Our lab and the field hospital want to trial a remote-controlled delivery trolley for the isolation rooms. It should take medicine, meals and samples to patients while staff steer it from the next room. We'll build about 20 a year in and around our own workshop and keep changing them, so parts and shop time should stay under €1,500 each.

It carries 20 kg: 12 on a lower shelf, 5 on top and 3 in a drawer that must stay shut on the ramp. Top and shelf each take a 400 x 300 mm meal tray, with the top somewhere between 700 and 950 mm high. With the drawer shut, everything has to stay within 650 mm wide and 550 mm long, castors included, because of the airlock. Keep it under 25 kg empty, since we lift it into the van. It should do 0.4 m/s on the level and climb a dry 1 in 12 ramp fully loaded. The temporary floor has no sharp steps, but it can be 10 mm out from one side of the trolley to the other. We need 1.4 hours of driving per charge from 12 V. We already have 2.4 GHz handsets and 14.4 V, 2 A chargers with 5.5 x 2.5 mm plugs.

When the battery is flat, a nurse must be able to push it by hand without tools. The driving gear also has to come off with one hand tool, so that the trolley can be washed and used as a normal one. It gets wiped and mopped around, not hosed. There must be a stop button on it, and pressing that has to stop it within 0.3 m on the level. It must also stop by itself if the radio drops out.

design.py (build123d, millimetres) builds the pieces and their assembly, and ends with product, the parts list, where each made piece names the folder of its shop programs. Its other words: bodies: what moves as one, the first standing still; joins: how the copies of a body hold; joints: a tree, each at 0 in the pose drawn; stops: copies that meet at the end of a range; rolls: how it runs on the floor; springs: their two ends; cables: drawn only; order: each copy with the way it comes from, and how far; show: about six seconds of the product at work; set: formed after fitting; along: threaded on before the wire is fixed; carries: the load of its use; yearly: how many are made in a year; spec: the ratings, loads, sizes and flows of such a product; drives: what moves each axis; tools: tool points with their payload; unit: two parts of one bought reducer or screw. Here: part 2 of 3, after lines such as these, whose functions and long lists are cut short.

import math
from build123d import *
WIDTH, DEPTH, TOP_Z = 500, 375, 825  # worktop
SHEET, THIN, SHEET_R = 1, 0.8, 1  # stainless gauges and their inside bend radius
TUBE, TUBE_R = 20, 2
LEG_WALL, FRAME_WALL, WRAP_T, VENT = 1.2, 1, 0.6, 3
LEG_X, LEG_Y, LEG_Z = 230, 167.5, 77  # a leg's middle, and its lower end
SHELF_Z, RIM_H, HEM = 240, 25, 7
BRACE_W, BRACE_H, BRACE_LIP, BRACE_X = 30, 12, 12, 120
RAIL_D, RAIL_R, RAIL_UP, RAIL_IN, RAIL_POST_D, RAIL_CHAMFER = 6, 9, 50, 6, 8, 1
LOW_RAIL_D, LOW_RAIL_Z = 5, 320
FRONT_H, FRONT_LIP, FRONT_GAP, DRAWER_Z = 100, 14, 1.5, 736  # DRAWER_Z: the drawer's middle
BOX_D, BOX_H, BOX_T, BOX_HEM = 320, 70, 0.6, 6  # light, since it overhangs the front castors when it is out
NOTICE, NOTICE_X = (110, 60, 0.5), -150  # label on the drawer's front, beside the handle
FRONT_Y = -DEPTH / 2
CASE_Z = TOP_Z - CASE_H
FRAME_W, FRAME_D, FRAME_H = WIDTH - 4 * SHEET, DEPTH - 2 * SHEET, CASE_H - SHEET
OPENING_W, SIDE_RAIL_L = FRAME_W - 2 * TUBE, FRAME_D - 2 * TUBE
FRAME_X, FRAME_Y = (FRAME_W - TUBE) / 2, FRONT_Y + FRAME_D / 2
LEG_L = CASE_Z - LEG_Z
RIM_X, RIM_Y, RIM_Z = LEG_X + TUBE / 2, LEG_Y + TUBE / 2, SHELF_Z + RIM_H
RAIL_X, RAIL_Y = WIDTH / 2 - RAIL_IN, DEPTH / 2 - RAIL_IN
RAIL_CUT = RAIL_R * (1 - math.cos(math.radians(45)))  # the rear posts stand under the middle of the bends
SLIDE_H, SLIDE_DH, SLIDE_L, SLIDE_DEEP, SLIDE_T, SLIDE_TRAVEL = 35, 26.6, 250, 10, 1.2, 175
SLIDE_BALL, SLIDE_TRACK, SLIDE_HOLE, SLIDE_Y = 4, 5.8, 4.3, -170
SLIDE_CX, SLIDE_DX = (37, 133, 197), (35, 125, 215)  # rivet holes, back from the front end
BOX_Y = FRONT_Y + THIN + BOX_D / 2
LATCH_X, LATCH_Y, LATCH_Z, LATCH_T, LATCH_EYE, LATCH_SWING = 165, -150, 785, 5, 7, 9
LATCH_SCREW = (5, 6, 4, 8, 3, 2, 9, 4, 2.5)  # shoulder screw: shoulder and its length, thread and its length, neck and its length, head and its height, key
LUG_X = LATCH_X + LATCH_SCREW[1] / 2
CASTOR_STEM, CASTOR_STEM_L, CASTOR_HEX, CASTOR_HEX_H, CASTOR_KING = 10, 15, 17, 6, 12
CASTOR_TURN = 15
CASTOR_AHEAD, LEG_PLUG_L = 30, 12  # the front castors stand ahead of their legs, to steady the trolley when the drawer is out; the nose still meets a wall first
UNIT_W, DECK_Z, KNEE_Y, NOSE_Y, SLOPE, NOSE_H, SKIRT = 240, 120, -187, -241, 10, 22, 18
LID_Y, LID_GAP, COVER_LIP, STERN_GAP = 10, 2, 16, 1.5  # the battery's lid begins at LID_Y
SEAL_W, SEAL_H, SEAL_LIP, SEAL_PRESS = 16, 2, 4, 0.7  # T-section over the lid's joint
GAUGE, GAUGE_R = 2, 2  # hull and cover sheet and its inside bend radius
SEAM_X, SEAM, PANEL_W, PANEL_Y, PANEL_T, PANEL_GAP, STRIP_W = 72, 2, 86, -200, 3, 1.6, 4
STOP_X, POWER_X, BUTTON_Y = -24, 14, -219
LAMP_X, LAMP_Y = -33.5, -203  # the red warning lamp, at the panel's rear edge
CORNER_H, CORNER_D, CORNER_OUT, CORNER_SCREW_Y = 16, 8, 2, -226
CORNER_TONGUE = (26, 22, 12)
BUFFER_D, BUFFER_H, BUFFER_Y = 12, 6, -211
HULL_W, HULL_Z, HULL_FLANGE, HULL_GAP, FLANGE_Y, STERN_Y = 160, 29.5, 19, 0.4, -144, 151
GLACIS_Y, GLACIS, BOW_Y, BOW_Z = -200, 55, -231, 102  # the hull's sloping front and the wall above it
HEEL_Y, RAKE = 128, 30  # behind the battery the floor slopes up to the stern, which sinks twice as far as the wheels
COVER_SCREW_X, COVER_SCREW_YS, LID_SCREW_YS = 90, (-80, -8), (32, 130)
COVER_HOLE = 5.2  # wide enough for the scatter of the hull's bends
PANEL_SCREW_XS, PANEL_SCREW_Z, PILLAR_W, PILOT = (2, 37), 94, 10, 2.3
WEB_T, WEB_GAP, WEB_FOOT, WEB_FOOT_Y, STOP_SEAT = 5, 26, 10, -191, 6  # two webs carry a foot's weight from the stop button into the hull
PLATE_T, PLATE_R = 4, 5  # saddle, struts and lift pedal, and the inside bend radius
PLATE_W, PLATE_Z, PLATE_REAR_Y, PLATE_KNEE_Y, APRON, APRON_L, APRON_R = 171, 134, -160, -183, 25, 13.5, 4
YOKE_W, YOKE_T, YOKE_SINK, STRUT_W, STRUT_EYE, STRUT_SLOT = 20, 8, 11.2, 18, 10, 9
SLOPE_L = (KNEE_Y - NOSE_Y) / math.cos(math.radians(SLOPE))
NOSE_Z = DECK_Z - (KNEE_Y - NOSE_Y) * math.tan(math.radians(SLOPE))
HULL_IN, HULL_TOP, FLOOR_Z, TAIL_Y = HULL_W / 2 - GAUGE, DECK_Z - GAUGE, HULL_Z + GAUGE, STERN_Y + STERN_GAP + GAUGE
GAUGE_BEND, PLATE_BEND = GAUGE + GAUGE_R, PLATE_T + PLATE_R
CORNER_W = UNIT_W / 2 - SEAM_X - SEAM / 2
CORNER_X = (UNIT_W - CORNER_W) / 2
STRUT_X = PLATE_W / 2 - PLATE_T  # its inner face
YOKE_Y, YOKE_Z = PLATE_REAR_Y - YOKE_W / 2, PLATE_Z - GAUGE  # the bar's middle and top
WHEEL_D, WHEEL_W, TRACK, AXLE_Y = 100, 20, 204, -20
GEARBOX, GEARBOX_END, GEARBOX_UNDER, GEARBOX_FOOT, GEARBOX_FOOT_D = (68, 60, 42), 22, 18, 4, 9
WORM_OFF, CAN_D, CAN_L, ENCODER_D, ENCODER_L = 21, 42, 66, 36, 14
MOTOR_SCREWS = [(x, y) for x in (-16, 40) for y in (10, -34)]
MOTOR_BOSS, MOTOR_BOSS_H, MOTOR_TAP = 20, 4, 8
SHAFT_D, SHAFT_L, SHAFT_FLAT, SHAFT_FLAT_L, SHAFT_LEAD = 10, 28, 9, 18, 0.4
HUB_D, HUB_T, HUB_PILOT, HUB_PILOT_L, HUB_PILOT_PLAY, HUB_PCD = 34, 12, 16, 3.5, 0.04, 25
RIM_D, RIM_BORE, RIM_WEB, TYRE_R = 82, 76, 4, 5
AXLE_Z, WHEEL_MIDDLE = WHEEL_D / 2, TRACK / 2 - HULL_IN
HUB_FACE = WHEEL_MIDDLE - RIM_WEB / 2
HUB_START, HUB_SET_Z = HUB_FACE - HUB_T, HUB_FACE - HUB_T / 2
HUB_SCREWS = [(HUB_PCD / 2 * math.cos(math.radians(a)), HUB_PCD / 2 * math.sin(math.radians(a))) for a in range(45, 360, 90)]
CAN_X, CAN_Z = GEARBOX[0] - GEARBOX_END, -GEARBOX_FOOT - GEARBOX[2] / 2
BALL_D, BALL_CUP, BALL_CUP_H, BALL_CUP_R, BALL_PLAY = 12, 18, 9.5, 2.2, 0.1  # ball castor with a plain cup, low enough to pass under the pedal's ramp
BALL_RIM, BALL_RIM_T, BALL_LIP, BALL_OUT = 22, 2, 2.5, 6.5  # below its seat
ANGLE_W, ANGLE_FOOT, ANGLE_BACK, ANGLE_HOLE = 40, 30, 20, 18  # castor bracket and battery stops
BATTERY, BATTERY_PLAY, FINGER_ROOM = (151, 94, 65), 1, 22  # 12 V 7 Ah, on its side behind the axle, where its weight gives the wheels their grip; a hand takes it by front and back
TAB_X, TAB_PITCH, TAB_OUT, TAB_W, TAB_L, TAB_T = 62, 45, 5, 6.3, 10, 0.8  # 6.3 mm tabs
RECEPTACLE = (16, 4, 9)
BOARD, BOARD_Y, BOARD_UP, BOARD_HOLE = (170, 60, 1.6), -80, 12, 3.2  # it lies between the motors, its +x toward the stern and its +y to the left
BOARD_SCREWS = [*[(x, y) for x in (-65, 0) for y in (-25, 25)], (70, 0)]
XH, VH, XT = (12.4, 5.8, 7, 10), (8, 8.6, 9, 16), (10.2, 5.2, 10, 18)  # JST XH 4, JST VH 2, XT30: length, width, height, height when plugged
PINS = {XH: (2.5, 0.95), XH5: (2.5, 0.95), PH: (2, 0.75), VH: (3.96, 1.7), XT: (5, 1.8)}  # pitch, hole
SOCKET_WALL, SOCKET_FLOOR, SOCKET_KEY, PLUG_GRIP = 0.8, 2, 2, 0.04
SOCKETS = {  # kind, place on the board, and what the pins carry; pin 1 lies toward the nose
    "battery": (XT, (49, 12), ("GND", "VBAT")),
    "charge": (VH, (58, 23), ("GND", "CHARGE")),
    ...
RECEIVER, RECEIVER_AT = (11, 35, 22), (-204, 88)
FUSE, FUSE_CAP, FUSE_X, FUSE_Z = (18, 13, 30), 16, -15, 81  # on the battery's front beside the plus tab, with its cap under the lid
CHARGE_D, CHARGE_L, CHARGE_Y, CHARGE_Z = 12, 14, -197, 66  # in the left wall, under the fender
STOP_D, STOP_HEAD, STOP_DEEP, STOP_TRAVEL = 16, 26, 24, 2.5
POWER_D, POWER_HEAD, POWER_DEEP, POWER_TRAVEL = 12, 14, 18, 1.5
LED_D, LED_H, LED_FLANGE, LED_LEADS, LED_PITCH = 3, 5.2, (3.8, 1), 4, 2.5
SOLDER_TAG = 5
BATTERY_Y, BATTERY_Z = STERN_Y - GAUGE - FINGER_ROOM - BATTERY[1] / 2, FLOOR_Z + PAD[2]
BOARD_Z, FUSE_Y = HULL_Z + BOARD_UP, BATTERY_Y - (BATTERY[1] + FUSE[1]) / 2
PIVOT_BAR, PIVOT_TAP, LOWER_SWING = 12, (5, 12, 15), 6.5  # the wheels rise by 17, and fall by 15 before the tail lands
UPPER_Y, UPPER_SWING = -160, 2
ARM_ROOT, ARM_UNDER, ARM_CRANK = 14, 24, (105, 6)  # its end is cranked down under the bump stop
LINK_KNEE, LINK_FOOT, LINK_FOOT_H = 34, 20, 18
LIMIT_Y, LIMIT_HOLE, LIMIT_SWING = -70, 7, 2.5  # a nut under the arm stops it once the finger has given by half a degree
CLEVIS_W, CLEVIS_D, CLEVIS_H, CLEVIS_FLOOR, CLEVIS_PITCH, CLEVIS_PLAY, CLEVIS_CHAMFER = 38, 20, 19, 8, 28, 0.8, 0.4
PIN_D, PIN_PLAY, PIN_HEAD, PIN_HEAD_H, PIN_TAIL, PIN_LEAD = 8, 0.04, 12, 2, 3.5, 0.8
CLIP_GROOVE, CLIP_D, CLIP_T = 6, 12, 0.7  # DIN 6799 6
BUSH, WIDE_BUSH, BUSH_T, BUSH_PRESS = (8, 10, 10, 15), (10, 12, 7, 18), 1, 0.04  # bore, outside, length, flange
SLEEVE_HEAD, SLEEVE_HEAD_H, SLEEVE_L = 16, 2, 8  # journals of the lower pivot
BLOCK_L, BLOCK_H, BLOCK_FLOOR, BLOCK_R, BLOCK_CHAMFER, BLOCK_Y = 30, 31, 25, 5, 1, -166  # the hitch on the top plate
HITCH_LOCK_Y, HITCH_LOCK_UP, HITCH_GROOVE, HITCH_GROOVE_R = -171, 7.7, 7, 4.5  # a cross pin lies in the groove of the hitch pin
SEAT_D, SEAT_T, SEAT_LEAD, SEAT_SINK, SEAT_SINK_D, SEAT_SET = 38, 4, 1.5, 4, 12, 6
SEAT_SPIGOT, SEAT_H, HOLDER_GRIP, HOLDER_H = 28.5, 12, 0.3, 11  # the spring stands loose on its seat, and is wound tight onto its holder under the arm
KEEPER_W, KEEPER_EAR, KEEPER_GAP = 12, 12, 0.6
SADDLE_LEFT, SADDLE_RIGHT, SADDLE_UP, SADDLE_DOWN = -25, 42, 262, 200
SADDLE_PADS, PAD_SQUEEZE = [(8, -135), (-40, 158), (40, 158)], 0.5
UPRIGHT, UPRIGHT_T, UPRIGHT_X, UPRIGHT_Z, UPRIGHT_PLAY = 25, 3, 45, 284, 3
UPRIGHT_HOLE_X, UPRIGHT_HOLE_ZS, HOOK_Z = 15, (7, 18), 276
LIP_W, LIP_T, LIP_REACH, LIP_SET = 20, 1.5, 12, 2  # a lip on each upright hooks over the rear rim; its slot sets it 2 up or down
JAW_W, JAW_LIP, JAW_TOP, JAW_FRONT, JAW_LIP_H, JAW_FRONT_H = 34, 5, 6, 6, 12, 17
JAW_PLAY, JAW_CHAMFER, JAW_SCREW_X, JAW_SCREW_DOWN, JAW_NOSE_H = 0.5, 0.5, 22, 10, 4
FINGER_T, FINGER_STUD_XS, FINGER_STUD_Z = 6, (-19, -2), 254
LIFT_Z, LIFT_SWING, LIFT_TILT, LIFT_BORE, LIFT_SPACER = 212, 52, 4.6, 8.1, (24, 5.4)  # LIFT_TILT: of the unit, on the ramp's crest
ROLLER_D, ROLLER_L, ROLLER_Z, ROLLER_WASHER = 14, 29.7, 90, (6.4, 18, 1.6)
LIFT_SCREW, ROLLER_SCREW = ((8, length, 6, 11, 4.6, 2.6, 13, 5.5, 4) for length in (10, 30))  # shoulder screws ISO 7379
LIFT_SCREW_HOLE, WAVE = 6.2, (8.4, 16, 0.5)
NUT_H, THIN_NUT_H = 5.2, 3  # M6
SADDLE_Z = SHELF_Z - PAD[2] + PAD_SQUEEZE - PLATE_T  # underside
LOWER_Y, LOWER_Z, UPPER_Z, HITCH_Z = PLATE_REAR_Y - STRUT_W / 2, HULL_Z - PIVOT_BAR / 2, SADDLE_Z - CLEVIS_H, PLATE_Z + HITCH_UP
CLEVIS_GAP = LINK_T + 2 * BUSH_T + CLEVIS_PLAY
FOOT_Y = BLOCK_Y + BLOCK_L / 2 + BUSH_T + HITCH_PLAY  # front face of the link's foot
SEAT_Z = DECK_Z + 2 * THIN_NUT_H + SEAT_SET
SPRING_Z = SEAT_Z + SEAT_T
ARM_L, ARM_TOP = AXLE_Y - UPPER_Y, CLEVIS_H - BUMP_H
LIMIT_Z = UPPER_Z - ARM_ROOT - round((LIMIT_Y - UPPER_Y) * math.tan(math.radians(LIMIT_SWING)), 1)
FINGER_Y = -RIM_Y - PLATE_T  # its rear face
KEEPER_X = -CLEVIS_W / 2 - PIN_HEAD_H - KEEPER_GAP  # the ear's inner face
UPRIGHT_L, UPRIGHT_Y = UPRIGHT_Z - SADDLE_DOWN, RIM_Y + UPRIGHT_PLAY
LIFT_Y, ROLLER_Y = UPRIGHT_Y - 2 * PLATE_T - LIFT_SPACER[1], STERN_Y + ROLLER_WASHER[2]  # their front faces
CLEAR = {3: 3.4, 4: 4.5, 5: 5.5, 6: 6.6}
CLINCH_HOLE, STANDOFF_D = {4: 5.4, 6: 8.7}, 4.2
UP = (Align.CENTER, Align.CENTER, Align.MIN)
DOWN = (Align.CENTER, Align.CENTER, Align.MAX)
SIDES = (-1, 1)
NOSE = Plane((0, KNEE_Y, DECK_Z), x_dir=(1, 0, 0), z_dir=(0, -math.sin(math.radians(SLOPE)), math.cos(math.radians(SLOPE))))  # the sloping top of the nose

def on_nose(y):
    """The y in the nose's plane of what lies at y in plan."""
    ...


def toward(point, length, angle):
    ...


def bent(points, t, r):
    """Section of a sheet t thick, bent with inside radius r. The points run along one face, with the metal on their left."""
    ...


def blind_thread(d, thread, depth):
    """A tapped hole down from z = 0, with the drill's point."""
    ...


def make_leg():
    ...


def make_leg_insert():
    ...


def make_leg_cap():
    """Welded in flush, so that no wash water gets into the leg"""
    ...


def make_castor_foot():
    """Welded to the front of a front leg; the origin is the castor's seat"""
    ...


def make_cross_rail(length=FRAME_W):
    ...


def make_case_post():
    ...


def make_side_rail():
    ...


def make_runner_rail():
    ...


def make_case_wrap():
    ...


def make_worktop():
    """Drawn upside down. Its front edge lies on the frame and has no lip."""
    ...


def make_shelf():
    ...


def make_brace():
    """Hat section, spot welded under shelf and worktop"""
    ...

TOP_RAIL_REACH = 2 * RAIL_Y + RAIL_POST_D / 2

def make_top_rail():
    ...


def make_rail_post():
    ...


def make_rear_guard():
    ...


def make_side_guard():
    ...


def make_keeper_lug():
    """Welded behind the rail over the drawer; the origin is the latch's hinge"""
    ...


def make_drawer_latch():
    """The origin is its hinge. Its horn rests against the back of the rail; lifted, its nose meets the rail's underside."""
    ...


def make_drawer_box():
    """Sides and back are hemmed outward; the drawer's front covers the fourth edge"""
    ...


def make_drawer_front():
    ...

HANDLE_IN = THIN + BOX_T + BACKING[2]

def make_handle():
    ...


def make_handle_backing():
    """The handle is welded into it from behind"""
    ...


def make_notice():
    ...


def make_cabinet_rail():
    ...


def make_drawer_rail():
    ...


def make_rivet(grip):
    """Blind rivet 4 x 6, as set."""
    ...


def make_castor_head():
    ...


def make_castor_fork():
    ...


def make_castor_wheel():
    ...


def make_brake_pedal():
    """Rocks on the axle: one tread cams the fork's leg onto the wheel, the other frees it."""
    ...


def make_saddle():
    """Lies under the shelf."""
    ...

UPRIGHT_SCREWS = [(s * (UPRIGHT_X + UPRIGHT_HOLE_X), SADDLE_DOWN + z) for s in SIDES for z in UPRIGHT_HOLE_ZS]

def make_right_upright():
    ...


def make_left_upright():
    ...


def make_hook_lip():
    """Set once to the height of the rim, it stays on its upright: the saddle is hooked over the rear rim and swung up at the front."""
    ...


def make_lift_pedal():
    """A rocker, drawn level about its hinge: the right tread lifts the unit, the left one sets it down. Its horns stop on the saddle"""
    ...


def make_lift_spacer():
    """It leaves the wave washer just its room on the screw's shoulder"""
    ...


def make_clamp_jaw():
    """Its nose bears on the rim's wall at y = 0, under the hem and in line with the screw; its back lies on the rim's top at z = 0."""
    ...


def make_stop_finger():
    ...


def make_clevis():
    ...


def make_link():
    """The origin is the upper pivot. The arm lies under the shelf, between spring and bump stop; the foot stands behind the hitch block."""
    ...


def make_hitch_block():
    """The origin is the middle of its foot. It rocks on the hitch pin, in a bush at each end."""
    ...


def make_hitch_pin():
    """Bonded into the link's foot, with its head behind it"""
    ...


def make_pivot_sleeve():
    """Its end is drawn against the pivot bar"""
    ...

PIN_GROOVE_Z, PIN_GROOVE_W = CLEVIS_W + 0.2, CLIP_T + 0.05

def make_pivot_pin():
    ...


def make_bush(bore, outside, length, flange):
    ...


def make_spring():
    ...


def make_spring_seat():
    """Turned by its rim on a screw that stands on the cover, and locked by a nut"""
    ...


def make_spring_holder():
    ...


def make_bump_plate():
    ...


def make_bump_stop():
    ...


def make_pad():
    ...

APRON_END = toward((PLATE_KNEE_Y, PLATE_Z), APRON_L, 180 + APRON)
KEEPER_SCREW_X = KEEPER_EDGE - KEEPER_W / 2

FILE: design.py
def make_top_plate():
    """Covers the yoke, and is clamped to it by the hitch block."""
    with BuildPart() as plate:
        extrude(Plane.YZ * bent([(PLATE_REAR_Y, PLATE_Z), (PLATE_KNEE_Y, PLATE_Z), APRON_END], GAUGE, GAUGE_R), amount=PLATE_W / 2, both=True)
        fillet(plate.edges().filter_by(lambda e: abs(e.length - GAUGE) < 0.01).group_by(Axis.Y)[0], APRON_R)
        with Locations((0, HITCH_LOCK_Y, PLATE_Z)):
            with GridLocations(CLEVIS_PITCH, 0, 2, 1):
                Hole(CLEAR[5] / 2, GAUGE)
            with Locations((KEEPER_SCREW_X, 0)):
                Hole(CLEAR[4] / 2, GAUGE)
    return plate.part


def make_yoke_bar():
    """The origin is the middle of its top. Its screws are countersunk, to clear the cover"""
    with BuildPart() as bar:
        Box(2 * STRUT_X, YOKE_W, YOKE_T, align=DOWN)
        with Locations(*[Location((s * CLEVIS_PITCH / 2, HITCH_LOCK_Y - YOKE_Y, -YOKE_T), (180, 0, 0)) for s in SIDES]):
            CounterSinkHole(CLEAR[5] / 2, YOKE_SINK / 2, counter_sink_angle=90)
        with Locations((KEEPER_SCREW_X, HITCH_LOCK_Y - YOKE_Y, 0)):
            Hole(4 / 2)
    return bar.part


def make_strut():
    """The origin is the lower pivot. It is welded through to the bar's end, and the eyes are then reamed in line"""
    with BuildPart() as strut:
        with BuildSketch():
            Rectangle(STRUT_W, YOKE_Z - LOWER_Z, align=(Align.CENTER, Align.MIN))
            Circle(STRUT_EYE)
            Circle(WIDE_BUSH[1] / 2, mode=Mode.SUBTRACT)  # H7
        extrude(amount=PLATE_T)
    return strut.part


def make_pivot_bar():
    """Welded across under the hull, it carries the journals of the lower pivot"""
    with BuildPart() as bar:
        Box(HULL_W, PIVOT_BAR, PIVOT_BAR)
        with Locations(*[Location((s * HULL_W / 2, 0, 0), (0, s * 90, 0)) for s in SIDES]):
            add(blind_thread(*PIVOT_TAP), mode=Mode.SUBTRACT)
    return bar.part


def make_pin_keeper():
    """Its ear stands before the cross pin's head: one screw frees the pin."""
    middle = KEEPER_SCREW_X
    with BuildPart() as keeper:
        extrude(Plane.YZ.offset(middle) * bent([APRON_END, (PLATE_KNEE_Y, PLATE_Z), (PLATE_REAR_Y - 2, PLATE_Z)], SHEET, GAUGE_BEND), amount=KEEPER_W / 2, both=True)
        extrude(Plane.XZ.offset(-HITCH_LOCK_Y) * bent([(middle, PLATE_Z), (KEEPER_X, PLATE_Z), (KEEPER_X, HITCH_Z + HITCH_LOCK_UP + PIN_D / 2)], SHEET, SHEET_R), amount=KEEPER_EAR / 2, both=True)
        fillet(keeper.edges().filter_by(Axis.X).group_by(Axis.Z)[-1], 3)
        with Locations((middle, HITCH_LOCK_Y, PLATE_Z)):
            Hole(CLEAR[4] / 2)
    return keeper.part


# ---- Drive unit ----

COVER_SCREWS, LID_SCREWS = ([(s * COVER_SCREW_X, y) for s in SIDES for y in ys] for ys in (COVER_SCREW_YS, LID_SCREW_YS))


def make_hull():
    """Folded tray under the cover. Its corner seams and reliefs are TIG welded shut; the beads are left out"""
    side = [(HULL_W / 2, HULL_Z), (HULL_W / 2, HULL_TOP - GAUGE), (HULL_W / 2 + HULL_FLANGE, HULL_TOP - GAUGE)]
    wall_top, wall_foot = HULL_TOP - GAUGE_BEND, HULL_Z + GAUGE_BEND + GAUGE
    floor_front, floor_rear = GLACIS_Y + GAUGE_BEND * math.tan(math.radians(GLACIS / 2)), HEEL_Y - GAUGE_BEND * math.tan(math.radians(RAKE / 2))
    chin = (BOW_Y, HULL_Z + (GLACIS_Y - BOW_Y) * math.tan(math.radians(GLACIS)))
    knuckle = (STERN_Y, HULL_Z + (STERN_Y - HEEL_Y) * math.tan(math.radians(RAKE)))
    wall_heel, flange_rear = (HEEL_Y + (wall_foot - HULL_Z) / math.tan(math.radians(RAKE)), wall_foot), STERN_Y - GAUGE_BEND
    brim, relief = HULL_TOP - HULL_GAP, FLANGE_Y - GAUGE  # ahead of the flanges the walls reach up to the cover
    with BuildPart() as hull:
        extrude(Plane.XZ.offset(-flange_rear) * bent([(-u, v) for u, v in side[::-1]] + side, GAUGE, GAUGE_R), amount=flange_rear - FLANGE_Y, dir=(0, -1, 0))
        with BuildSketch(Plane.YZ):
            Polygon((floor_rear, HULL_Z), (STERN_Y, HULL_Z), knuckle, wall_heel, (floor_rear, wall_foot), align=None)
        extrude(amount=HULL_W / 2, both=True, mode=Mode.SUBTRACT)
        extrude(Plane.XZ.offset(-FLANGE_Y) * bent([(-HULL_W / 2, wall_foot), (-HULL_W / 2, HULL_Z), side[0], (HULL_W / 2, wall_foot)], GAUGE, GAUGE_R), amount=FLANGE_Y - floor_front, dir=(0, -1, 0))
        extrude(Plane.YZ * bent([(BOW_Y, BOW_Z), chin, (GLACIS_Y, HULL_Z), (HEEL_Y, HULL_Z), knuckle, (STERN_Y, wall_top)], GAUGE, GAUGE_R), amount=HULL_W / 2 - GAUGE_BEND, both=True)
        # Past the corner reliefs, bow and stern reach to the side walls, which cover their edges.
        extrude(Plane.YZ * bent([(BOW_Y, BOW_Z), chin, toward((GLACIS_Y, HULL_Z), GAUGE_BEND + GAUGE, 180 - GLACIS)], GAUGE, GAUGE_R), amount=HULL_IN - HULL_GAP, both=True)
        extrude(Plane.YZ * bent([toward((HEEL_Y, HULL_Z), GAUGE_BEND + GAUGE, RAKE), knuckle, (STERN_Y, wall_top)], GAUGE, GAUGE_R), amount=HULL_IN - HULL_GAP, both=True)
        with BuildSketch(Plane.YZ.offset(HULL_IN), Plane.YZ.offset(-HULL_W / 2)):
            Polygon(wall_heel, knuckle, (STERN_Y, wall_top), (relief, wall_top), (relief, brim), (KNEE_Y, brim), (BOW_Y, brim - (KNEE_Y - BOW_Y) * math.tan(math.radians(SLOPE))),
                    chin, (GLACIS_Y - GAUGE_BEND, wall_foot), align=None)
        extrude(amount=GAUGE)
        with BuildSketch(Plane.YZ):
            with Locations((AXLE_Y, AXLE_Z)):
                Circle(MOTOR_BOSS / 2 + 0.2)
                with Locations(*[(-x, -y) for x, y in MOTOR_SCREWS]):
                    Circle(CLEAR[4] / 2)
        extrude(amount=HULL_W / 2, both=True, mode=Mode.SUBTRACT)
        with Locations(*[(x, y, HULL_TOP) for x, y in COVER_SCREWS + LID_SCREWS]):
            Hole(CLINCH_HOLE[4] / 2, GAUGE)
        with Locations(*[(-y, BOARD_Y + x, FLOOR_Z) for x, y in BOARD_SCREWS]):
            Hole(STANDOFF_D / 2, GAUGE)
        with Locations(*[Location((x, BOW_Y, PANEL_SCREW_Z), (90, 0, 0)) for x in PANEL_SCREW_XS]):
            Hole(CLEAR[3] / 2, GAUGE)
        with Locations(Location((-HULL_W / 2, CHARGE_Y, CHARGE_Z), (0, -90, 0))):
            Hole(CHARGE_D / 2 + 0.2, GAUGE)
        with Locations(Location((0, STERN_Y, ROLLER_Z), (-90, 0, 0))):
            Hole(CLINCH_HOLE[6] / 2, GAUGE)
    return hull.part


def make_angle():
    """Welded to the hull: two stop the battery, the third carries the tail's ball castor"""
    with BuildPart() as angle:
        extrude(Plane.YZ * bent([(0, ANGLE_BACK), (0, 0), (ANGLE_FOOT, 0)], GAUGE, GAUGE_R), amount=ANGLE_W / 2, both=True)
        fillet(angle.edges().filter_by(Axis.Z).group_by(Axis.Y)[-1] + angle.edges().filter_by(Axis.Y).group_by(Axis.Z)[-1], 4)
        with Locations((0, ANGLE_HOLE, GAUGE)):
            Hole((BALL_CUP + BALL_PLAY) / 2)
    return angle.part


def deck(front, rear):
    """The level top with its two skirts."""
    section = bent([(UNIT_W / 2, DECK_Z - SKIRT), (UNIT_W / 2, DECK_Z), (-UNIT_W / 2, DECK_Z), (-UNIT_W / 2, DECK_Z - SKIRT)], GAUGE, GAUGE_R)
    with BuildPart() as part:
        extrude(Plane.XZ.offset(-rear) * section, amount=rear - front, dir=(0, -1, 0))
    return part.part


def make_battery_lid():
    """The battery lifts out under it while the unit stays coupled"""
    with BuildPart() as lid:
        add(deck(LID_Y, TAIL_Y - GAUGE_BEND))
        extrude(Plane.YZ * bent([(TAIL_Y, DECK_Z - SKIRT), (TAIL_Y, DECK_Z), (LID_Y, DECK_Z)], GAUGE, GAUGE_R), amount=UNIT_W / 2 - GAUGE_BEND, both=True)
        with Locations(*[(x, y, DECK_Z) for x, y in LID_SCREWS]):
            Hole(COVER_HOLE / 2, GAUGE)
    return lid.part


def make_lid_seal():
    """Its stem is glued to the lid's edge, and its lips press on lid and cover"""
    half = [(LID_GAP / 2, -GAUGE), (LID_GAP / 2, 0), (SEAL_W / 2 - SEAL_LIP, 0), (SEAL_W / 2, -SEAL_PRESS), (SEAL_W / 2, SEAL_H / 3), (LID_GAP / 2, SEAL_H)]
    with BuildPart() as seal:
        with BuildSketch(Plane.YZ):
            Polygon(*half, *[(-u, v) for u, v in half[::-1]], align=None)
        extrude(amount=UNIT_W / 2 - GAUGE_BEND, both=True)
    return seal.part


def strut_reach(z):
    """How far from the lower pivot's y a strut's edge gets at the height z, at the end of its swing."""
    return STRUT_W / 2 / math.cos(math.radians(LOWER_SWING)) + (z - LOWER_Z) * math.tan(math.radians(LOWER_SWING))


def make_cover():
    """It comes off once the two screws of the lower pivot are out and the yoke is lifted away."""
    half, knee, nose = UNIT_W / 2 - GAUGE_BEND, (KNEE_Y, DECK_Z), (NOSE_Y, NOSE_Z)
    cheek_in, cheek_out = PANEL_W / 2 + STRIP_W + 0.2, SEAM_X - SEAM / 2
    skirt_front = CORNER_OUT - CORNER_D + SLOPE_L - 1
    rear, lip = LID_Y - LID_GAP, HULL_IN - GAUGE
    skirt = bent([(UNIT_W / 2, -SKIRT), (UNIT_W / 2, 0), (CORNER_X, 0)], GAUGE, GAUGE_R)
    with BuildPart() as cover:
        add(deck(KNEE_Y + GAUGE, rear))
        extrude(Plane.YZ * bent([(rear, DECK_Z), knee, toward(knee, -on_nose(PANEL_Y) - PANEL_GAP, 180 + SLOPE)], GAUGE, GAUGE_R), amount=half, both=True)
        with Locations((0, rear, DECK_Z)):  # a lip between the hull's walls bears the spring's seat
            Box(2 * HULL_IN, 2 * (GAUGE_BEND + GAUGE / 2), GAUGE, align=DOWN, mode=Mode.SUBTRACT)
        extrude(Plane.YZ * bent([(rear, DECK_Z - COVER_LIP), (rear, DECK_Z), (AXLE_Y, DECK_Z)], GAUGE, GAUGE_R), amount=lip, both=True)
        for s in SIDES:
            with BuildSketch(NOSE):  # fender
                with Locations((s * (half + SEAM_X + SEAM / 2) / 2, -GAUGE_BEND)):
                    Rectangle(half - SEAM_X - SEAM / 2, SLOPE_L - GAUGE_BEND, align=(Align.CENTER, Align.MAX))
            extrude(amount=-GAUGE)
            across = Plane(NOSE.from_local_coords((0, -(skirt_front + 5) / 2, 0)), x_dir=(s, 0, 0), z_dir=NOSE.y_dir * -s)
            extrude(across * skirt, amount=(skirt_front - 5) / 2, both=True)
            cheek = bent([toward(knee, GAUGE_BEND, 180 + SLOPE), nose, (NOSE_Y, NOSE_Z - NOSE_H)], GAUGE, GAUGE_R)
            extrude(Plane.YZ.offset(s * (cheek_in + cheek_out) / 2) * cheek, amount=(cheek_out - cheek_in) / 2, both=True)
        with Locations(NOSE), Locations((0, on_nose(CORNER_SCREW_Y))), GridLocations(2 * CORNER_X, 0, 2, 1):
            Hole(CLEAR[3] / 2, GAUGE)
        with BuildSketch(Plane.XY.offset(DECK_Z)):  # the ends of these slots stop the struts
            with Locations((0, LOWER_Y)), GridLocations(HULL_W + STRUT_SLOT, 0, 2, 1):
                Rectangle(STRUT_SLOT, 2 * round(strut_reach(DECK_Z), 1))
        extrude(amount=-GAUGE_BEND, mode=Mode.SUBTRACT)
        with Locations(*[(x, y, DECK_Z) for x, y in COVER_SCREWS]):
            Hole(COVER_HOLE / 2, GAUGE)
        with Locations((0, AXLE_Y, DECK_Z)):
            Hole(CLEAR[6] / 2, GAUGE)  # for the spring's seat
    return cover.part


def nose_section(t, back=0):
    """Top and front of the nose, t thick, in the nose's own y and z."""
    return bent([(on_nose(PANEL_Y) + back, 0), (-SLOPE_L, 0), toward((-SLOPE_L, 0), NOSE_H, 270 - SLOPE)], t, 1)


def make_control_panel():
    """Drawn in the nose's plane. It is plastic, so that the aerial can lie behind it."""
    upright = NOSE.location.inverse()
    front, rear = (tuple(NOSE.from_local_coords((0, y, -PANEL_T / 2)))[1:] for y in (PANEL_T - SLOPE_L, on_nose(PANEL_Y) - 1))
    bow = BOW_Y + GAUGE + HULL_GAP
    with BuildPart() as panel:
        extrude(Plane.YZ * nose_section(PANEL_T), amount=PANEL_W / 2, both=True)
        with Locations(*[upright * Location((x, (NOSE_Y + 1 + BOW_Y) / 2, NOSE_Z - NOSE_H)) for x in PANEL_SCREW_XS]):
            Box(PILLAR_W, BOW_Y - NOSE_Y - 1, NOSE_H - 1, align=UP)
        with BuildSketch(*[Plane(upright * Plane.YZ.offset(STOP_X + s * (WEB_GAP + WEB_T) / 2).location) for s in SIDES]):  # webs on the bow's top edge and the hull's floor
            Polygon(front, (front[0], BOW_Z), (bow, BOW_Z), (bow, PANEL_SCREW_Z), (WEB_FOOT_Y - WEB_FOOT / 2, FLOOR_Z), (WEB_FOOT_Y + WEB_FOOT / 2, FLOOR_Z), rear, align=None)
        extrude(amount=WEB_T / 2, both=True)
        with Locations((STOP_X, on_nose(BUTTON_Y))):
            Box(WEB_GAP, WEB_GAP, STOP_SEAT, align=DOWN)
        with Locations(*[upright * Location((x, BOW_Y, PANEL_SCREW_Z), (-90, 0, 0)) for x in PANEL_SCREW_XS]):
            Hole(PILOT / 2, BOW_Y - NOSE_Y - 1.5)
        for x, d in ((STOP_X, STOP_D), (POWER_X, POWER_D)):
            with Locations((x, on_nose(BUTTON_Y))):
                Hole(d / 2 + 0.15, STOP_SEAT)
        with Locations((LAMP_X, on_nose(LAMP_Y))):
            Hole(LED_D / 2 + 0.1, PANEL_T)
    return panel.part


def make_panel_strip():
    """Fills the gap between panel and cover."""
    with BuildPart() as strip:
        extrude(nose_section(PANEL_T), amount=STRIP_W, dir=(0, 0, 1))
    return strip.part


def make_seam_strip():
    """Fills the seam between cheek and fender."""
    with BuildPart() as strip:
        extrude(nose_section(PANEL_T, PANEL_GAP), amount=SEAM, dir=(0, 0, 1))
    return strip.part


def make_panel_seal():
    """On the panel's rear edge, where the cover squeezes it by a fifth."""
    with BuildPart() as seal:
        Box(PANEL_W + 2 * STRIP_W, PANEL_T, SEAM, align=(Align.CENTER, Align.MIN, Align.MIN))
    return seal.part


def make_nose_corner():
    """Bumper under a fender's edge; the origin is its screw."""
    front = -SLOPE_L - CORNER_OUT - on_nose(CORNER_SCREW_Y)
    with BuildPart() as corner:
        with BuildSketch():
            with Locations((0, front + CORNER_D / 2)):
                RectangleRounded(CORNER_W, CORNER_D, 2)
        extrude(amount=-CORNER_H)
        with Locations((0, front + CORNER_D, 0)):
            Box(*CORNER_TONGUE, align=(Align.CENTER, Align.MIN, Align.MAX))
        Hole(PILOT / 2, CORNER_TONGUE[2] - 2)
    return corner.part

def make_wheel_hub():
    with BuildPart() as hub:
        with Locations((0, 0, HUB_START)):
            Cylinder(HUB_D / 2, HUB_T, align=UP)
            chamfer(hub.edges().filter_by(GeomType.CIRCLE), 0.5)
            Cylinder((HUB_PILOT - HUB_PILOT_PLAY) / 2, HUB_T + HUB_PILOT_L, align=UP)
        chamfer(hub.edges().filter_by(GeomType.CIRCLE).sort_by(Axis.Z)[-1], 0.5)
        with Locations(Location((0, 0, HUB_START), (180, 0, 0))):
            CounterSinkHole(SHAFT_D / 2, SHAFT_D / 2 + SHAFT_LEAD, counter_sink_angle=90)  # H7
        with Locations(*[(x, y, HUB_FACE) for x, y in HUB_SCREWS]):
            Hole(4 / 2, HUB_T)
        with Locations(Location((0, HUB_D / 2, HUB_SET_Z), (-90, 0, 0))):
            Hole(5 / 2, HUB_D / 2)  # set screw, on the shaft's flat
    return hub.part


def make_wheel_rim():
    with BuildPart() as rim:
        Cylinder(RIM_D / 2, WHEEL_W)
        Hole(RIM_BORE / 2)
        Cylinder(RIM_BORE / 2, RIM_WEB)
        Hole(HUB_PILOT / 2)
        with Locations(*HUB_SCREWS):
            Hole(CLEAR[4] / 2)
    return rim.part


def make_tyre():
    with BuildPart() as tyre:
        Cylinder(WHEEL_D / 2, WHEEL_W)
        fillet(tyre.edges().filter_by(GeomType.CIRCLE), TYRE_R)
        Hole(RIM_D / 2)
    return tyre.part


def make_right_gear_motor():
    """The worm lies above the shaft, and the motor along the wall."""
    with BuildPart() as motor:
        with Locations((-GEARBOX_END, GEARBOX_UNDER, -GEARBOX_FOOT)):
            Box(*GEARBOX, align=(Align.MIN, Align.MAX, Align.MAX))
        fillet(motor.edges().filter_by(Axis.Z), 4)
        with Locations(Location((CAN_X, -WORM_OFF, CAN_Z), (0, 90, 0))):
            Cylinder(CAN_D / 2, CAN_L, align=UP)
            Cylinder(ENCODER_D / 2, CAN_L + ENCODER_L, align=UP)  # the cap over encoder and terminals
        fillet(motor.faces().sort_by(Axis.X)[-1].edges(), 2)
        with Locations((0, 0, -GEARBOX_FOOT)):
            Cylinder(MOTOR_BOSS / 2, GEARBOX_FOOT + MOTOR_BOSS_H, align=UP)
        with Locations(*MOTOR_SCREWS):
            Cylinder(GEARBOX_FOOT_D / 2, GEARBOX_FOOT, align=DOWN)
            Hole(4 / 2, MOTOR_TAP)
        with Locations((0, 0, MOTOR_BOSS_H)):
            Hole(SHAFT_D / 2 + 0.03, MOTOR_BOSS_H + GEARBOX[2])
    return motor.part


def make_left_gear_motor():
    with BuildPart() as motor:
        add(make_right_gear_motor())
        mirror(about=Plane.YZ, mode=Mode.REPLACE)
    return motor.part


def make_motor_shaft():
    with BuildPart() as shaft:
        with Locations((0, 0, SHAFT_L)):
            Cylinder(SHAFT_D / 2, SHAFT_L + GEARBOX[2] - 0.1, align=DOWN)
        chamfer(shaft.edges().group_by(Axis.Z)[-1], 0.5)
        with Locations((0, SHAFT_FLAT - SHAFT_D / 2, SHAFT_L)):
            Box(SHAFT_D, SHAFT_D, SHAFT_FLAT_L, align=(Align.CENTER, Align.MIN, Align.MAX), mode=Mode.SUBTRACT)
    return shaft.part


def ring(bore, outside, height):
    with BuildPart() as part:
        Cylinder(outside / 2, height, align=UP)
        Hole(bore / 2)
    return part.part


def make_ball_castor():
    middle = BALL_D / 2 - BALL_OUT
    mouth = math.sqrt(BALL_D ** 2 / 4 - (middle + BALL_LIP) ** 2)
    with BuildPart() as housing:
        Cylinder(BALL_CUP / 2, BALL_CUP_H, align=UP)
        fillet(housing.edges().group_by(Axis.Z)[-1], BALL_CUP_R)
        Cylinder(BALL_RIM / 2, BALL_RIM_T, align=DOWN)
        Cone(mouth + 0.9, BALL_CUP / 2 + 0.5, BALL_LIP, align=DOWN)
        with Locations((0, 0, middle)):
            Sphere(BALL_D / 2 + 0.1, mode=Mode.SUBTRACT)
    return housing.part


def make_castor_ball():
    with BuildPart() as ball:
        with Locations((0, 0, BALL_D / 2 - BALL_OUT)):
            Sphere(BALL_D / 2)
    return ball.part


# ---- Electrics ----

TAB_Y = -BATTERY[1] / 2 - TAB_OUT
TAB_ZS = [BATTERY[2] / 2 + s * TAB_PITCH / 2 for s in SIDES]  # plus, minus


def make_battery():
    with BuildPart() as battery:
        Box(*BATTERY, align=UP)
        fillet(battery.edges(), 2.5)
        for z in TAB_ZS:
            with Locations((TAB_X, TAB_Y - TAB_T / 2, z)):
                Box(2, TAB_OUT + 1, TAB_W, align=(Align.MIN, Align.MIN, Align.CENTER))
                Box(TAB_L, TAB_T, TAB_W, align=(Align.MAX, Align.MIN, Align.CENTER))
    return battery.part


def make_receptacle():
    with BuildPart() as receptacle:
        Box(*RECEPTACLE, align=(Align.MAX, Align.CENTER, Align.CENTER))
        fillet(receptacle.edges().filter_by(Axis.X), 1.2)
        Box(TAB_L, TAB_T - PLUG_GRIP, TAB_W - PLUG_GRIP, align=(Align.MAX, Align.CENTER, Align.CENTER), mode=Mode.SUBTRACT)
    return receptacle.part


def make_control_board():
    with BuildPart() as board:
        with BuildSketch():
            Rectangle(*BOARD[:2])
            with Locations(*BOARD_SCREWS):
                Circle(BOARD_HOLE / 2, mode=Mode.SUBTRACT)
            for kind, place, pins in SOCKETS.values():
                pitch, hole = PINS[kind]
                with Locations(place), GridLocations(pitch, 0, len(pins), 1):
                    Circle(hole / 2, mode=Mode.SUBTRACT)
        extrude(amount=BOARD[2])
    return board.part


def plug_nose(size, grip=0):
    """What enters a socket: a block with one corner cut off as its key."""
    with BuildSketch() as nose:
        Rectangle(size[0] - 2 * SOCKET_WALL + grip, size[1] - 2 * SOCKET_WALL + grip)
        chamfer(nose.vertices().sort_by_distance((size[0], size[1]))[0], SOCKET_KEY)
    return Plane.XY.offset(SOCKET_FLOOR) * nose.sketch


def make_socket(size):
    with BuildPart() as socket:
        Box(*size[:3], align=UP)
        extrude(plug_nose(size), amount=size[2], mode=Mode.SUBTRACT)
    return socket.part


def make_plug(size):
    with BuildPart() as plug:
        extrude(plug_nose(size, PLUG_GRIP), amount=size[2] - SOCKET_FLOOR)
        with Locations((0, 0, size[2])):
            Box(size[0], size[1], size[3] - size[2], align=UP)
    return plug.part


def make_receiver():
    with BuildPart() as receiver:
        Box(*RECEIVER)
        fillet(receiver.edges().filter_by(Axis.X), 2)
    return receiver.part


def panel_fitting(head, head_h, d, thread, deep):
    """Flange on z = 0, threaded barrel and two solder tags below it."""
    with BuildPart() as body:
        Cylinder(head / 2, head_h, align=UP)
        chamfer(body.edges().sort_by(Axis.Z)[-1], 0.6)
        Cylinder(d / 2, thread, align=DOWN)
        Cylinder(d / 2 - 1, deep, align=DOWN)
        with Locations((0, 0, -deep)), GridLocations(d / 2, 0, 2, 1):
            Box(0.5, 2.8, SOLDER_TAG, align=DOWN)
    return body.part


PANEL_THREAD, PANEL_NUT_H = 12, 3


def make_panel_nut(d):
    with BuildPart() as nut:
        with BuildSketch():
            RegularPolygon((d + 3) / 2, 6, major_radius=False)
            Circle(d / 2, mode=Mode.SUBTRACT)
        extrude(amount=-PANEL_NUT_H)
    return nut.part


def make_power_switch():
    with BuildPart() as body:
        add(panel_fitting(POWER_HEAD, 1.5, POWER_D, PANEL_THREAD, POWER_DEEP))
        with Locations((0, 0, -POWER_DEEP)), GridLocations(0, POWER_D / 2, 1, 2):  # the tags of its lamp
            Box(2.8, 0.5, SOLDER_TAG, align=DOWN)
        Hole(4.6, 1.1 + POWER_TRAVEL)
    return body.part


def make_power_button():
    with BuildPart() as button:
        with Locations((0, 0, -1)):
            Cylinder(4.5, 2.8, align=UP)
        fillet(button.edges().sort_by(Axis.Z)[-1], 0.25)
        with BuildSketch(button.faces().sort_by(Axis.Z)[-1]):  # the joint round its lamp's window
            Circle(2.5)
            Circle(2.2, mode=Mode.SUBTRACT)
        extrude(amount=-0.3, mode=Mode.SUBTRACT)
    return button.part


def make_warning_lamp():
    with BuildPart() as lamp:
        Cylinder(LED_D / 2, LED_H, align=UP)
        fillet(lamp.edges().sort_by(Axis.Z)[-1], LED_D / 2 - 0.1)
        Cylinder(LED_FLANGE[0] / 2, LED_FLANGE[1], align=UP)
        with GridLocations(LED_PITCH, 0, 2, 1):
            Box(0.5, 0.5, LED_LEADS, align=DOWN)
    return lamp.part


def make_stop_switch():
    with BuildPart() as body:
        add(panel_fitting(STOP_D + 4, 1.5, STOP_D, PANEL_THREAD, STOP_DEEP))
        Hole(6.1, 4 + STOP_TRAVEL)
    return body.part


def make_stop_button():
    with BuildPart() as head:
        with Locations((0, 0, 1.5 + STOP_TRAVEL)):
            Cylinder(STOP_HEAD / 2, 3, align=UP)
            fillet(head.edges().sort_by(Axis.Z)[-1], 2)
            Cylinder(6, 5.5 + STOP_TRAVEL, align=DOWN)
    return head.part


def make_fuse_holder():
    with BuildPart() as holder:
        Box(*FUSE)
        fillet(holder.edges().filter_by(Axis.Y), 3)
        with BuildSketch(Plane.XY.offset(FUSE[2] / 2 - FUSE_CAP)):  # the joint under its rubber cap
            Rectangle(*FUSE[:2])
            Rectangle(FUSE[0] - 1, FUSE[1] - 1, mode=Mode.SUBTRACT)
        extrude(amount=0.5, mode=Mode.SUBTRACT)
    return holder.part


def make_charge_socket():
    """For a 5.5 x 2.5 barrel plug."""
    with BuildPart() as socket:
        add(panel_fitting(CHARGE_D + 2, 2, CHARGE_D, PANEL_THREAD, CHARGE_L))
        Hole(3.15, 8)
        Cylinder(1.2, 9, align=DOWN)
    return socket.part


# ---- Standard parts ----

def make_screw(d, length, head_d, head_h, edge, key):
    """A socket screw; edge is the radius on its head."""
    with BuildPart() as screw:
        Cylinder(head_d / 2, head_h, align=UP)
        fillet(screw.edges().sort_by(Axis.Z)[-1], edge)
        Cylinder(d / 2, length, align=DOWN)
        chamfer(screw.edges().sort_by(Axis.Z)[0], 0.12 * d)
        with BuildSketch(Plane.XY.offset(head_h)):
            RegularPolygon(key / 2, 6, major_radius=False)
        extrude(amount=-0.55 * head_h, mode=Mode.SUBTRACT)
    return screw.part


def make_button_screw(d, length):
    head, key = {3: (5.7, 2), 4: (7.6, 2.5), 5: (9.5, 3), 6: (10.5, 4)}[d]
    return make_screw(d, length, head, 0.55 * d, 0.47 * d, key)


def make_sunk_screw(length):
    """ISO 10642 M5."""
    with BuildPart() as screw:
        Cone(5 / 2, YOKE_SINK / 2, (YOKE_SINK - 5) / 2, align=DOWN)
        Cylinder(5 / 2, length, align=DOWN)
        chamfer(screw.edges().sort_by(Axis.Z)[0], 0.5)
        with BuildSketch():
            RegularPolygon(3 / 2, 6, major_radius=False)
        extrude(amount=-1.9, mode=Mode.SUBTRACT)
    return screw.part


def make_shoulder_screw(d, length, thread_d, thread_l, neck_d, neck_l, head_d, head_h, key):
    """The shoulder stands on z = 0."""
    with BuildPart() as screw:
        with Locations((0, 0, length)):
            add(make_screw(d, length, head_d, head_h, 0.04 * head_d, key))
        Cylinder(d / 2, length, align=UP)
        Cylinder(neck_d / 2, neck_l, align=DOWN)
        with Locations((0, 0, -neck_l)):
            Cylinder(thread_d / 2, thread_l - neck_l, align=DOWN)
        chamfer(screw.edges().sort_by(Axis.Z)[0], 0.1 * thread_d)
    return screw.part


def make_clamp_screw():
    return make_screw(6, 12, 10, 6, 0.6, 5)


def make_tapping_screw():
    with BuildPart() as screw:
        Cylinder(2.75, 2.4, align=UP)
        fillet(screw.edges().sort_by(Axis.Z)[-1], 1.3)
        Cylinder(1.45, 9.5, align=DOWN)
        chamfer(screw.edges().sort_by(Axis.Z)[0], 1.1)
        with Locations((0, 0, 2.4)), PolarLocations(0, 2, 0, 180):
            Box(3, 0.7, 1.3, align=DOWN, mode=Mode.SUBTRACT)
    return screw.part


SET_SCREW_L, PIN_SCREW_L = 10, 6


def make_set_screw(d, length):
    with BuildPart() as screw:
        Cylinder(d / 2, length, align=DOWN)
        chamfer(screw.edges().sort_by(Axis.Z)[0], 0.12 * d)
        with BuildSketch():
            RegularPolygon(d / 4, 6, major_radius=False)
        extrude(amount=-0.39 * length, mode=Mode.SUBTRACT)
    return screw.part


def make_thumb_screw():
    """Knurled, M4 x 8, with a collar."""
    with BuildPart() as screw:
        with Locations((0, 0, 6)):
            Cylinder(8, 3.5, align=UP)
            chamfer(screw.edges().filter_by(GeomType.CIRCLE), 0.4)
            with PolarLocations(8, 20):
                Box(0.6, 0.6, 3.5, rotation=(0, 0, 45), align=UP, mode=Mode.SUBTRACT)
        Cylinder(4, 6, align=UP)
        Cylinder(4 / 2, 8, align=DOWN)
        chamfer(screw.edges().sort_by(Axis.Z)[0], 0.4)
    return screw.part


def make_knob():
    """Knurled nut DIN 466 M4."""
    with BuildPart() as knob:
        with Locations((0, 0, 5.2)):
            Cylinder(8, 4, align=UP)
            chamfer(knob.edges().filter_by(GeomType.CIRCLE), 0.4)
            with PolarLocations(8, 20):
                Box(0.6, 0.6, 4, rotation=(0, 0, 45), align=UP, mode=Mode.SUBTRACT)
        Cylinder(4, 5.2, align=UP)
        Hole(4 / 2)
    return knob.part


def make_clinch_nut(d):
    body, height = {4: (7.9, 2), 6: (11, 4)}[d]
    with BuildPart() as nut:
        Cylinder(body / 2, height, align=UP)
        Cylinder(CLINCH_HOLE[d] / 2, 0.9, align=DOWN)
        Hole(d / 2)
    return nut.part


def make_standoff():
    return ring(3, STANDOFF_D, BOARD_UP)


def make_stud(d, length):
    with BuildPart() as stud:
        Cylinder(d / 2, length, align=UP)
        chamfer(stud.edges().sort_by(Axis.Z)[-1], 0.11 * d)
    return stud.part


def make_nut(height):
    """M6."""
    with BuildPart() as nut:
        with BuildSketch():
            RegularPolygon(10 / 2, 6, major_radius=False)
            Circle(6 / 2, mode=Mode.SUBTRACT)
        extrude(amount=height)
    return nut.part


def make_lock_nut(d):
    flats, hexagon, height = {4: (7, 3.2, 5), 5: (8, 4.7, 6.2)}[d]
    with BuildPart() as nut:
        with BuildSketch():
            RegularPolygon(flats / 2, 6, major_radius=False)
        extrude(amount=hexagon)
        Cylinder(0.47 * flats, height, align=UP)
        fillet(nut.edges().sort_by(Axis.Z)[-1], 0.12 * d)
        Hole(d / 2)
    return nut.part


def make_flange_nut():
    """Lock nut DIN 6926 M5."""
    with BuildPart() as nut:
        add(make_lock_nut(5))
        Cylinder(11.8 / 2, 1, align=UP)
        Hole(5 / 2)
    return nut.part


def make_clip():
    with BuildPart() as clip:
        with BuildSketch():
            Circle(CLIP_D / 2)
            Circle(CLIP_GROOVE / 2, mode=Mode.SUBTRACT)
            Rectangle(CLIP_D, 0.87 * CLIP_GROOVE, align=(Align.MIN, Align.CENTER), mode=Mode.SUBTRACT)
        extrude(amount=CLIP_T)
    return clip.part


def make_buffer():
    with BuildPart() as buffer:
        Cone(BUFFER_D / 2 - 1, BUFFER_D / 2, BUFFER_H, align=DOWN)
    return buffer.part


# ---- Places ----

def at(x, y, z, up=(0, 0, 1), along=None):
    """The place at x, y, z whose own z points up, and whose own x points along."""
    return Plane((x, y, z), x_dir=along or ((0, 1, 0) if up[0] else (1, 0, 0)), z_dir=up).location


X, Y, Z, MX, MY, MZ = (1, 0, 0), (0, 1, 0), (0, 0, 1), (-1, 0, 0), (0, -1, 0), (0, 0, -1)
LEGS = [(s * LEG_X, k * LEG_Y) for k in SIDES for s in SIDES]
LEG_NAMES = ["front left", "front right", "rear left", "rear right"]
CASTORS = [Location((x, y - CASTOR_AHEAD * (y < 0), LEG_Z), (0, 0, 90 - CASTOR_TURN)) for x, y in LEGS]
FRAMES = [(FRAME_Y + k * (FRAME_D - TUBE) / 2, (0, -k, 0)) for k in SIDES]  # middle of the front and the rear frame, and the way into the case
SLIDES = [at(s * OPENING_W / 2, SLIDE_Y, DRAWER_Z, (-s, 0, 0), MY) for s in SIDES]
AXLES = [at(s * HULL_IN, AXLE_Y, AXLE_Z, (s, 0, 0), (0, -s, 0)) for s in SIDES]
STRUTS = [at(s * HULL_W / 2, LOWER_Y, LOWER_Z, (s, 0, 0)) for s in SIDES]  # on the pivot bar's ends, z outward
STOP_AT, POWER_AT = (NOSE.location * Location((x, on_nose(BUTTON_Y), 0)) for x in (STOP_X, POWER_X))
LAMP_AT = NOSE.location * Location((LAMP_X, on_nose(LAMP_Y), -PANEL_T - LED_FLANGE[1]))
CHARGE_AT = at(-HULL_W / 2, CHARGE_Y, CHARGE_Z, MX)
BATTERY_AT = at(0, BATTERY_Y, BATTERY_Z + BATTERY[2], MZ, MX)  # its tabs face the motors, on the left
HOOK_XS = [s * (UPRIGHT_X + UPRIGHT_HOLE_X) for s in SIDES]
CORNERS = [NOSE.location * Location((s * CORNER_X, on_nose(CORNER_SCREW_Y), 0)) for s in SIDES]
FLIP = Rotation(180, 0, 0)


def on_board(x, y, up=0):
    return at(-y, BOARD_Y + x, BOARD_Z + BOARD[2] + up, Z, Y)


def sockets(kind):
    return [on_board(*place) for size, place, _ in SOCKETS.values() if size == kind]


if __name__ == "__main__":
    leg, leg_insert, cross_rail, case_post, side_rail, runner_rail, brace = make_leg(), make_leg_insert(), make_cross_rail(), make_case_post(), make_side_rail(), make_runner_rail(), make_brace()
    rail_post, side_guard, cabinet_rail, drawer_rail, strut = make_rail_post(), make_side_guard(), make_cabinet_rail(), make_drawer_rail(), make_strut()
    frame_rivet, drawer_rivet = make_rivet(SLIDE_T + FRAME_WALL), make_rivet(SLIDE_T + BOX_T)
    castor_head, castor_fork, castor_wheel, brake_pedal = make_castor_head(), make_castor_fork(), make_castor_wheel(), make_brake_pedal()
    leg_cap, hook_lip, pivot_pin, pivot_sleeve, bush, wide_bush, pad = make_leg_cap(), make_hook_lip(), make_pivot_pin(), make_pivot_sleeve(), make_bush(*BUSH), make_bush(*WIDE_BUSH), make_pad()
    panel_strip, seam_strip, nose_corner, buffer, angle, receptacle = make_panel_strip(), make_seam_strip(), make_nose_corner(), make_buffer(), make_angle(), make_receptacle()
    hub, rim, tyre, shaft = make_wheel_hub(), make_wheel_rim(), make_tyre(), make_motor_shaft()
    set_screw, tapping_screw, thumb_screw = make_set_screw(5, SET_SCREW_L), make_tapping_screw(), make_thumb_screw()
    m4_clinch, standoff, finger_stud, sunk_screw = make_clinch_nut(4), make_standoff(), make_stud(4, 15), make_sunk_screw(18)
    m3x6, m4x6, m4x8, m4x12, m5x12, m5x20, m6x30 = (make_button_screw(*size) for size in ((3, 6), (4, 6), (4, 8), (4, 12), (5, 12), (5, 20), (6, 30)))
    m5_nut, thin_nut = make_lock_nut(5), make_nut(THIN_NUT_H)
    castor_foot, leg_plug = make_castor_foot(), make_set_screw(CASTOR_STEM, LEG_PLUG_L)
    xh_socket, xh_plug, vh_socket, vh_plug = make_socket(XH), make_plug(XH), make_socket(VH), make_plug(VH)
    assembly = Compound(children=[
        *[at(x, y, LEG_Z + LEG_L / 2, Y, Z) * leg for x, y in LEGS],  # Leg
        *[at(x, y, LEG_Z) * leg_insert for x, y in LEGS],  # Leg insert
        *[at(x, y, CASE_Z - SHEET) * leg_cap for x, y in LEGS],  # Leg cap
        *[at(x, y - CASTOR_AHEAD, LEG_Z) * castor_foot for x, y in LEGS[:2]],  # Castor foot
        *[at(x, y, LEG_Z, MZ) * leg_plug for x, y in LEGS[:2]],  # Leg plug
        *[at(0, y, CASE_Z + (FRAME_H + s * (FRAME_H - TUBE)) / 2, (0, -s, 0)) * cross_rail for y, _ in FRAMES for s in SIDES],  # Cross rail
        *[at(s * FRAME_X, y, CASE_Z + FRAME_H / 2, inward, (0, 0, s * inward[1])) * case_post for y, inward in FRAMES for s in SIDES],  # Case post
        *[at(s * FRAME_X, FRAME_Y, CASE_Z + TUBE / 2, Z, Y) * side_rail for s in SIDES],  # Side rail
        *[at(s * FRAME_X, FRAME_Y, DRAWER_Z, (-s, 0, 0), MY) * runner_rail for s in SIDES],  # Runner rail
        at(0, 0, CASE_Z) * make_case_wrap(),  # Case wrap-1
        at(0, 0, TOP_Z, MZ, MX) * make_worktop(),  # Worktop-1
        at(0, 0, SHELF_Z) * make_shelf(),  # Shelf-1
        *[place * brace for place in (at(-BRACE_X, 0, SHELF_Z), at(BRACE_X, 0, SHELF_Z), at(0, FRAME_Y, TOP_Z - SHEET))],  # Brace
        *[at(s * x, y, TOP_Z) * rail_post for x, y in ((RAIL_X, -RAIL_Y), (RAIL_X - RAIL_CUT, RAIL_Y - RAIL_CUT)) for s in SIDES],  # Rail post
        at(0, RAIL_Y - TOP_RAIL_REACH, TOP_Z + RAIL_UP) * make_top_rail(),  # Top rail-1
        at(TUBE / 2 - LEG_X, LEG_Y, LOW_RAIL_Z, X) * make_rear_guard(),  # Rear guard-1
        *[at(s * LEG_X, TUBE / 2 - LEG_Y, LOW_RAIL_Z, Y) * side_guard for s in SIDES],  # Side guard
        at(LUG_X, LATCH_Y, LATCH_Z, X) * make_keeper_lug(),  # Keeper lug-1
        at(LATCH_X - LATCH_T / 2, LATCH_Y, LATCH_Z, X) * make_drawer_latch(),  # Drawer latch-1
        at(LUG_X, LATCH_Y, LATCH_Z, MX) * make_shoulder_screw(*LATCH_SCREW),  # Latch screw-1
        at(0, BOX_Y, DRAWER_Z - BOX_H / 2) * make_drawer_box(),  # Drawer box-1
        at(0, FRONT_Y, DRAWER_Z, Y) * make_drawer_front(),  # Drawer front-1
        at(0, FRONT_Y + HANDLE_IN, DRAWER_Z, Z, MX) * make_handle(),  # Handle-1
        at(0, FRONT_Y + HANDLE_IN, DRAWER_Z, MY) * make_handle_backing(),  # Handle backing-1
        at(NOTICE_X, FRONT_Y, DRAWER_Z, MY) * make_notice(),  # Notice-1
        *[place * cabinet_rail for place in SLIDES],  # Cabinet rail
        *[place * drawer_rail for place in SLIDES],  # Drawer rail
        *[place * Location((-x, 0, SLIDE_T)) * frame_rivet for place in SLIDES for x in SLIDE_CX],  # Frame rivet
        *[place * Location((-x, 0, SLIDE_DEEP - SLIDE_T)) * FLIP * drawer_rivet for place in SLIDES for x in SLIDE_DX],  # Drawer rivet
        *[place * castor_head for place in CASTORS],  # Castor head
        *[place * castor_fork for place in CASTORS],  # Castor fork
        *[place * castor_wheel for place in CASTORS],  # Castor wheel
        *[place * brake_pedal for place in CASTORS[:2]],  # Brake pedal
        Location() * make_saddle(),  # Saddle-1
        *[at(x, y, SADDLE_Z + PLATE_T) * pad for x, y in SADDLE_PADS],  # Saddle pad
        at(-UPRIGHT_X, UPRIGHT_Y, SADDLE_DOWN) * make_left_upright(),  # Left upright-1
        at(UPRIGHT_X, UPRIGHT_Y, SADDLE_DOWN) * make_right_upright(),  # Right upright-1
        *[at(x, UPRIGHT_Y + UPRIGHT_T, z, Y) * m4x8 for x, z in UPRIGHT_SCREWS],  # Upright screw
        *[at(x, UPRIGHT_Y, RIM_Z) * hook_lip for x in HOOK_XS],  # Hook lip
        *[at(x, UPRIGHT_Y - LIP_T, HOOK_Z, MY) * m5x12 for x in HOOK_XS],  # Hook screw
        *[at(x, UPRIGHT_Y + UPRIGHT_T, HOOK_Z, Y) * m5_nut for x in HOOK_XS],  # Hook nut
        at(SADDLE_RIGHT - JAW_W / 2, SHEET - RIM_Y, RIM_Z) * make_clamp_jaw(),  # Clamp jaw-1
        at(JAW_SCREW_X, FINGER_Y - 12, RIM_Z - JAW_SCREW_DOWN, MY) * make_clamp_screw(),  # Clamp screw-1
        at(0, FINGER_Y, 0, MY) * make_stop_finger(),  # Stop finger-1
        *[at(x, -RIM_Y, FINGER_STUD_Z, MY) * finger_stud for x in FINGER_STUD_XS],  # Finger stud
        at(FINGER_STUD_XS[0], FINGER_Y - FINGER_T, FINGER_STUD_Z, MY) * make_lock_nut(4),  # Finger nut-1
        at(FINGER_STUD_XS[1], FINGER_Y - FINGER_T, FINGER_STUD_Z, MY) * make_knob(),  # Finger knob-1
        Location((0, LIFT_Y, LIFT_Z), (0, -LIFT_SWING / 2, 0)) * make_lift_pedal(),  # Lift pedal-1
        at(0, LIFT_Y + PLATE_T, LIFT_Z, Y) * make_lift_spacer(),  # Lift spacer-1
        at(0, LIFT_Y, LIFT_Z, MY) * ring(*WAVE),  # Wave washer-1
        at(0, UPRIGHT_Y - PLATE_T, LIFT_Z, MY) * make_shoulder_screw(*LIFT_SCREW),  # Lift screw-1
        at(0, UPRIGHT_Y, LIFT_Z, Y) * make_nut(NUT_H),  # Lift nut-1
        at(0, UPPER_Y, SADDLE_Z, MZ) * make_clevis(),  # Clevis-1
        *[at(s * CLEVIS_PITCH / 2, UPPER_Y, SADDLE_Z + PLATE_T) * m5x12 for s in SIDES],  # Clevis screw
        *[at(s * CLEVIS_GAP / 2, UPPER_Y, UPPER_Z, (-s, 0, 0)) * bush for s in SIDES],  # Bush
        at(0, UPPER_Y, UPPER_Z) * make_link(),  # Link-1
        *[at(-CLEVIS_W / 2, y, z, X) * pivot_pin for y, z in ((HITCH_LOCK_Y, HITCH_Z + HITCH_LOCK_UP), (UPPER_Y, UPPER_Z))],  # Pivot pin
        at(PIN_GROOVE_Z - CLEVIS_W / 2, UPPER_Y, UPPER_Z, X, Z) * make_clip(),  # Pin clip-1
        at(0, UPPER_Y - (PIN_D - PIN_PLAY) / 2 - PIN_SCREW_L, UPPER_Z, MY) * make_set_screw(4, PIN_SCREW_L),  # Pin screw-1
        at(0, LIMIT_Y, SADDLE_Z + PLATE_T) * make_button_screw(5, 50),  # Limit screw-1
        at(0, LIMIT_Y, LIMIT_Z, MZ) * make_flange_nut(),  # Limit nut-1
        at(0, AXLE_Y, SPRING_Z) * make_spring(),  # Spring-1
        at(0, AXLE_Y, SEAT_Z) * make_spring_seat(),  # Spring seat-1
        at(0, AXLE_Y, HULL_TOP, MZ) * m6x30,  # Seat screw-1
        *[at(0, AXLE_Y, z) * thin_nut for z in (DECK_Z, SEAT_Z - THIN_NUT_H)],  # Seat nut
        at(0, AXLE_Y, UPPER_Z - ARM_UNDER, MZ) * make_spring_holder(),  # Spring holder-1

        at(0, AXLE_Y, UPPER_Z - ARM_UNDER - HOLDER_H + SEAT_SINK, MZ) * m6x30,  # Arm screw-1
        at(0, AXLE_Y, UPPER_Z + ARM_TOP) * make_bump_plate(),  # Bump plate-1
        at(0, AXLE_Y, UPPER_Z + ARM_TOP) * make_bump_stop(),  # Bump stop-1
        at(0, FOOT_Y + LINK_FOOT, HITCH_Z, MY) * make_hitch_pin(),  # Hitch pin-1
        at(0, BLOCK_Y, PLATE_Z) * make_hitch_block(),  # Hitch block-1
        *[at(0, BLOCK_Y + s * BLOCK_L / 2, HITCH_Z, (0, s, 0)) * wide_bush for s in SIDES],  # Hitch bush
        *[at(s * CLEVIS_PITCH / 2, HITCH_LOCK_Y, YOKE_Z - YOKE_T, MZ) * sunk_screw for s in SIDES],  # Block screw
        at(0, YOKE_Y, YOKE_Z) * make_yoke_bar(),  # Yoke bar-1
        *[at(x, LOWER_Y, LOWER_Z, X) * strut for x in (-PLATE_W / 2, STRUT_X)],  # Strut
        Location() * make_top_plate(),  # Top plate-1
        Location() * make_pin_keeper(),  # Pin keeper-1
        at(KEEPER_SCREW_X, HITCH_LOCK_Y, PLATE_Z + SHEET) * m4x8,  # Keeper screw-1
        *[place * Location((0, 0, STRUT_X - HULL_W / 2)) * FLIP * wide_bush for place in STRUTS],  # Strut bush
        *[place * pivot_sleeve for place in STRUTS],  # Pivot sleeve
        *[place * Location((0, 0, SLEEVE_L + SLEEVE_HEAD_H)) * m5x20 for place in STRUTS],  # Pivot screw
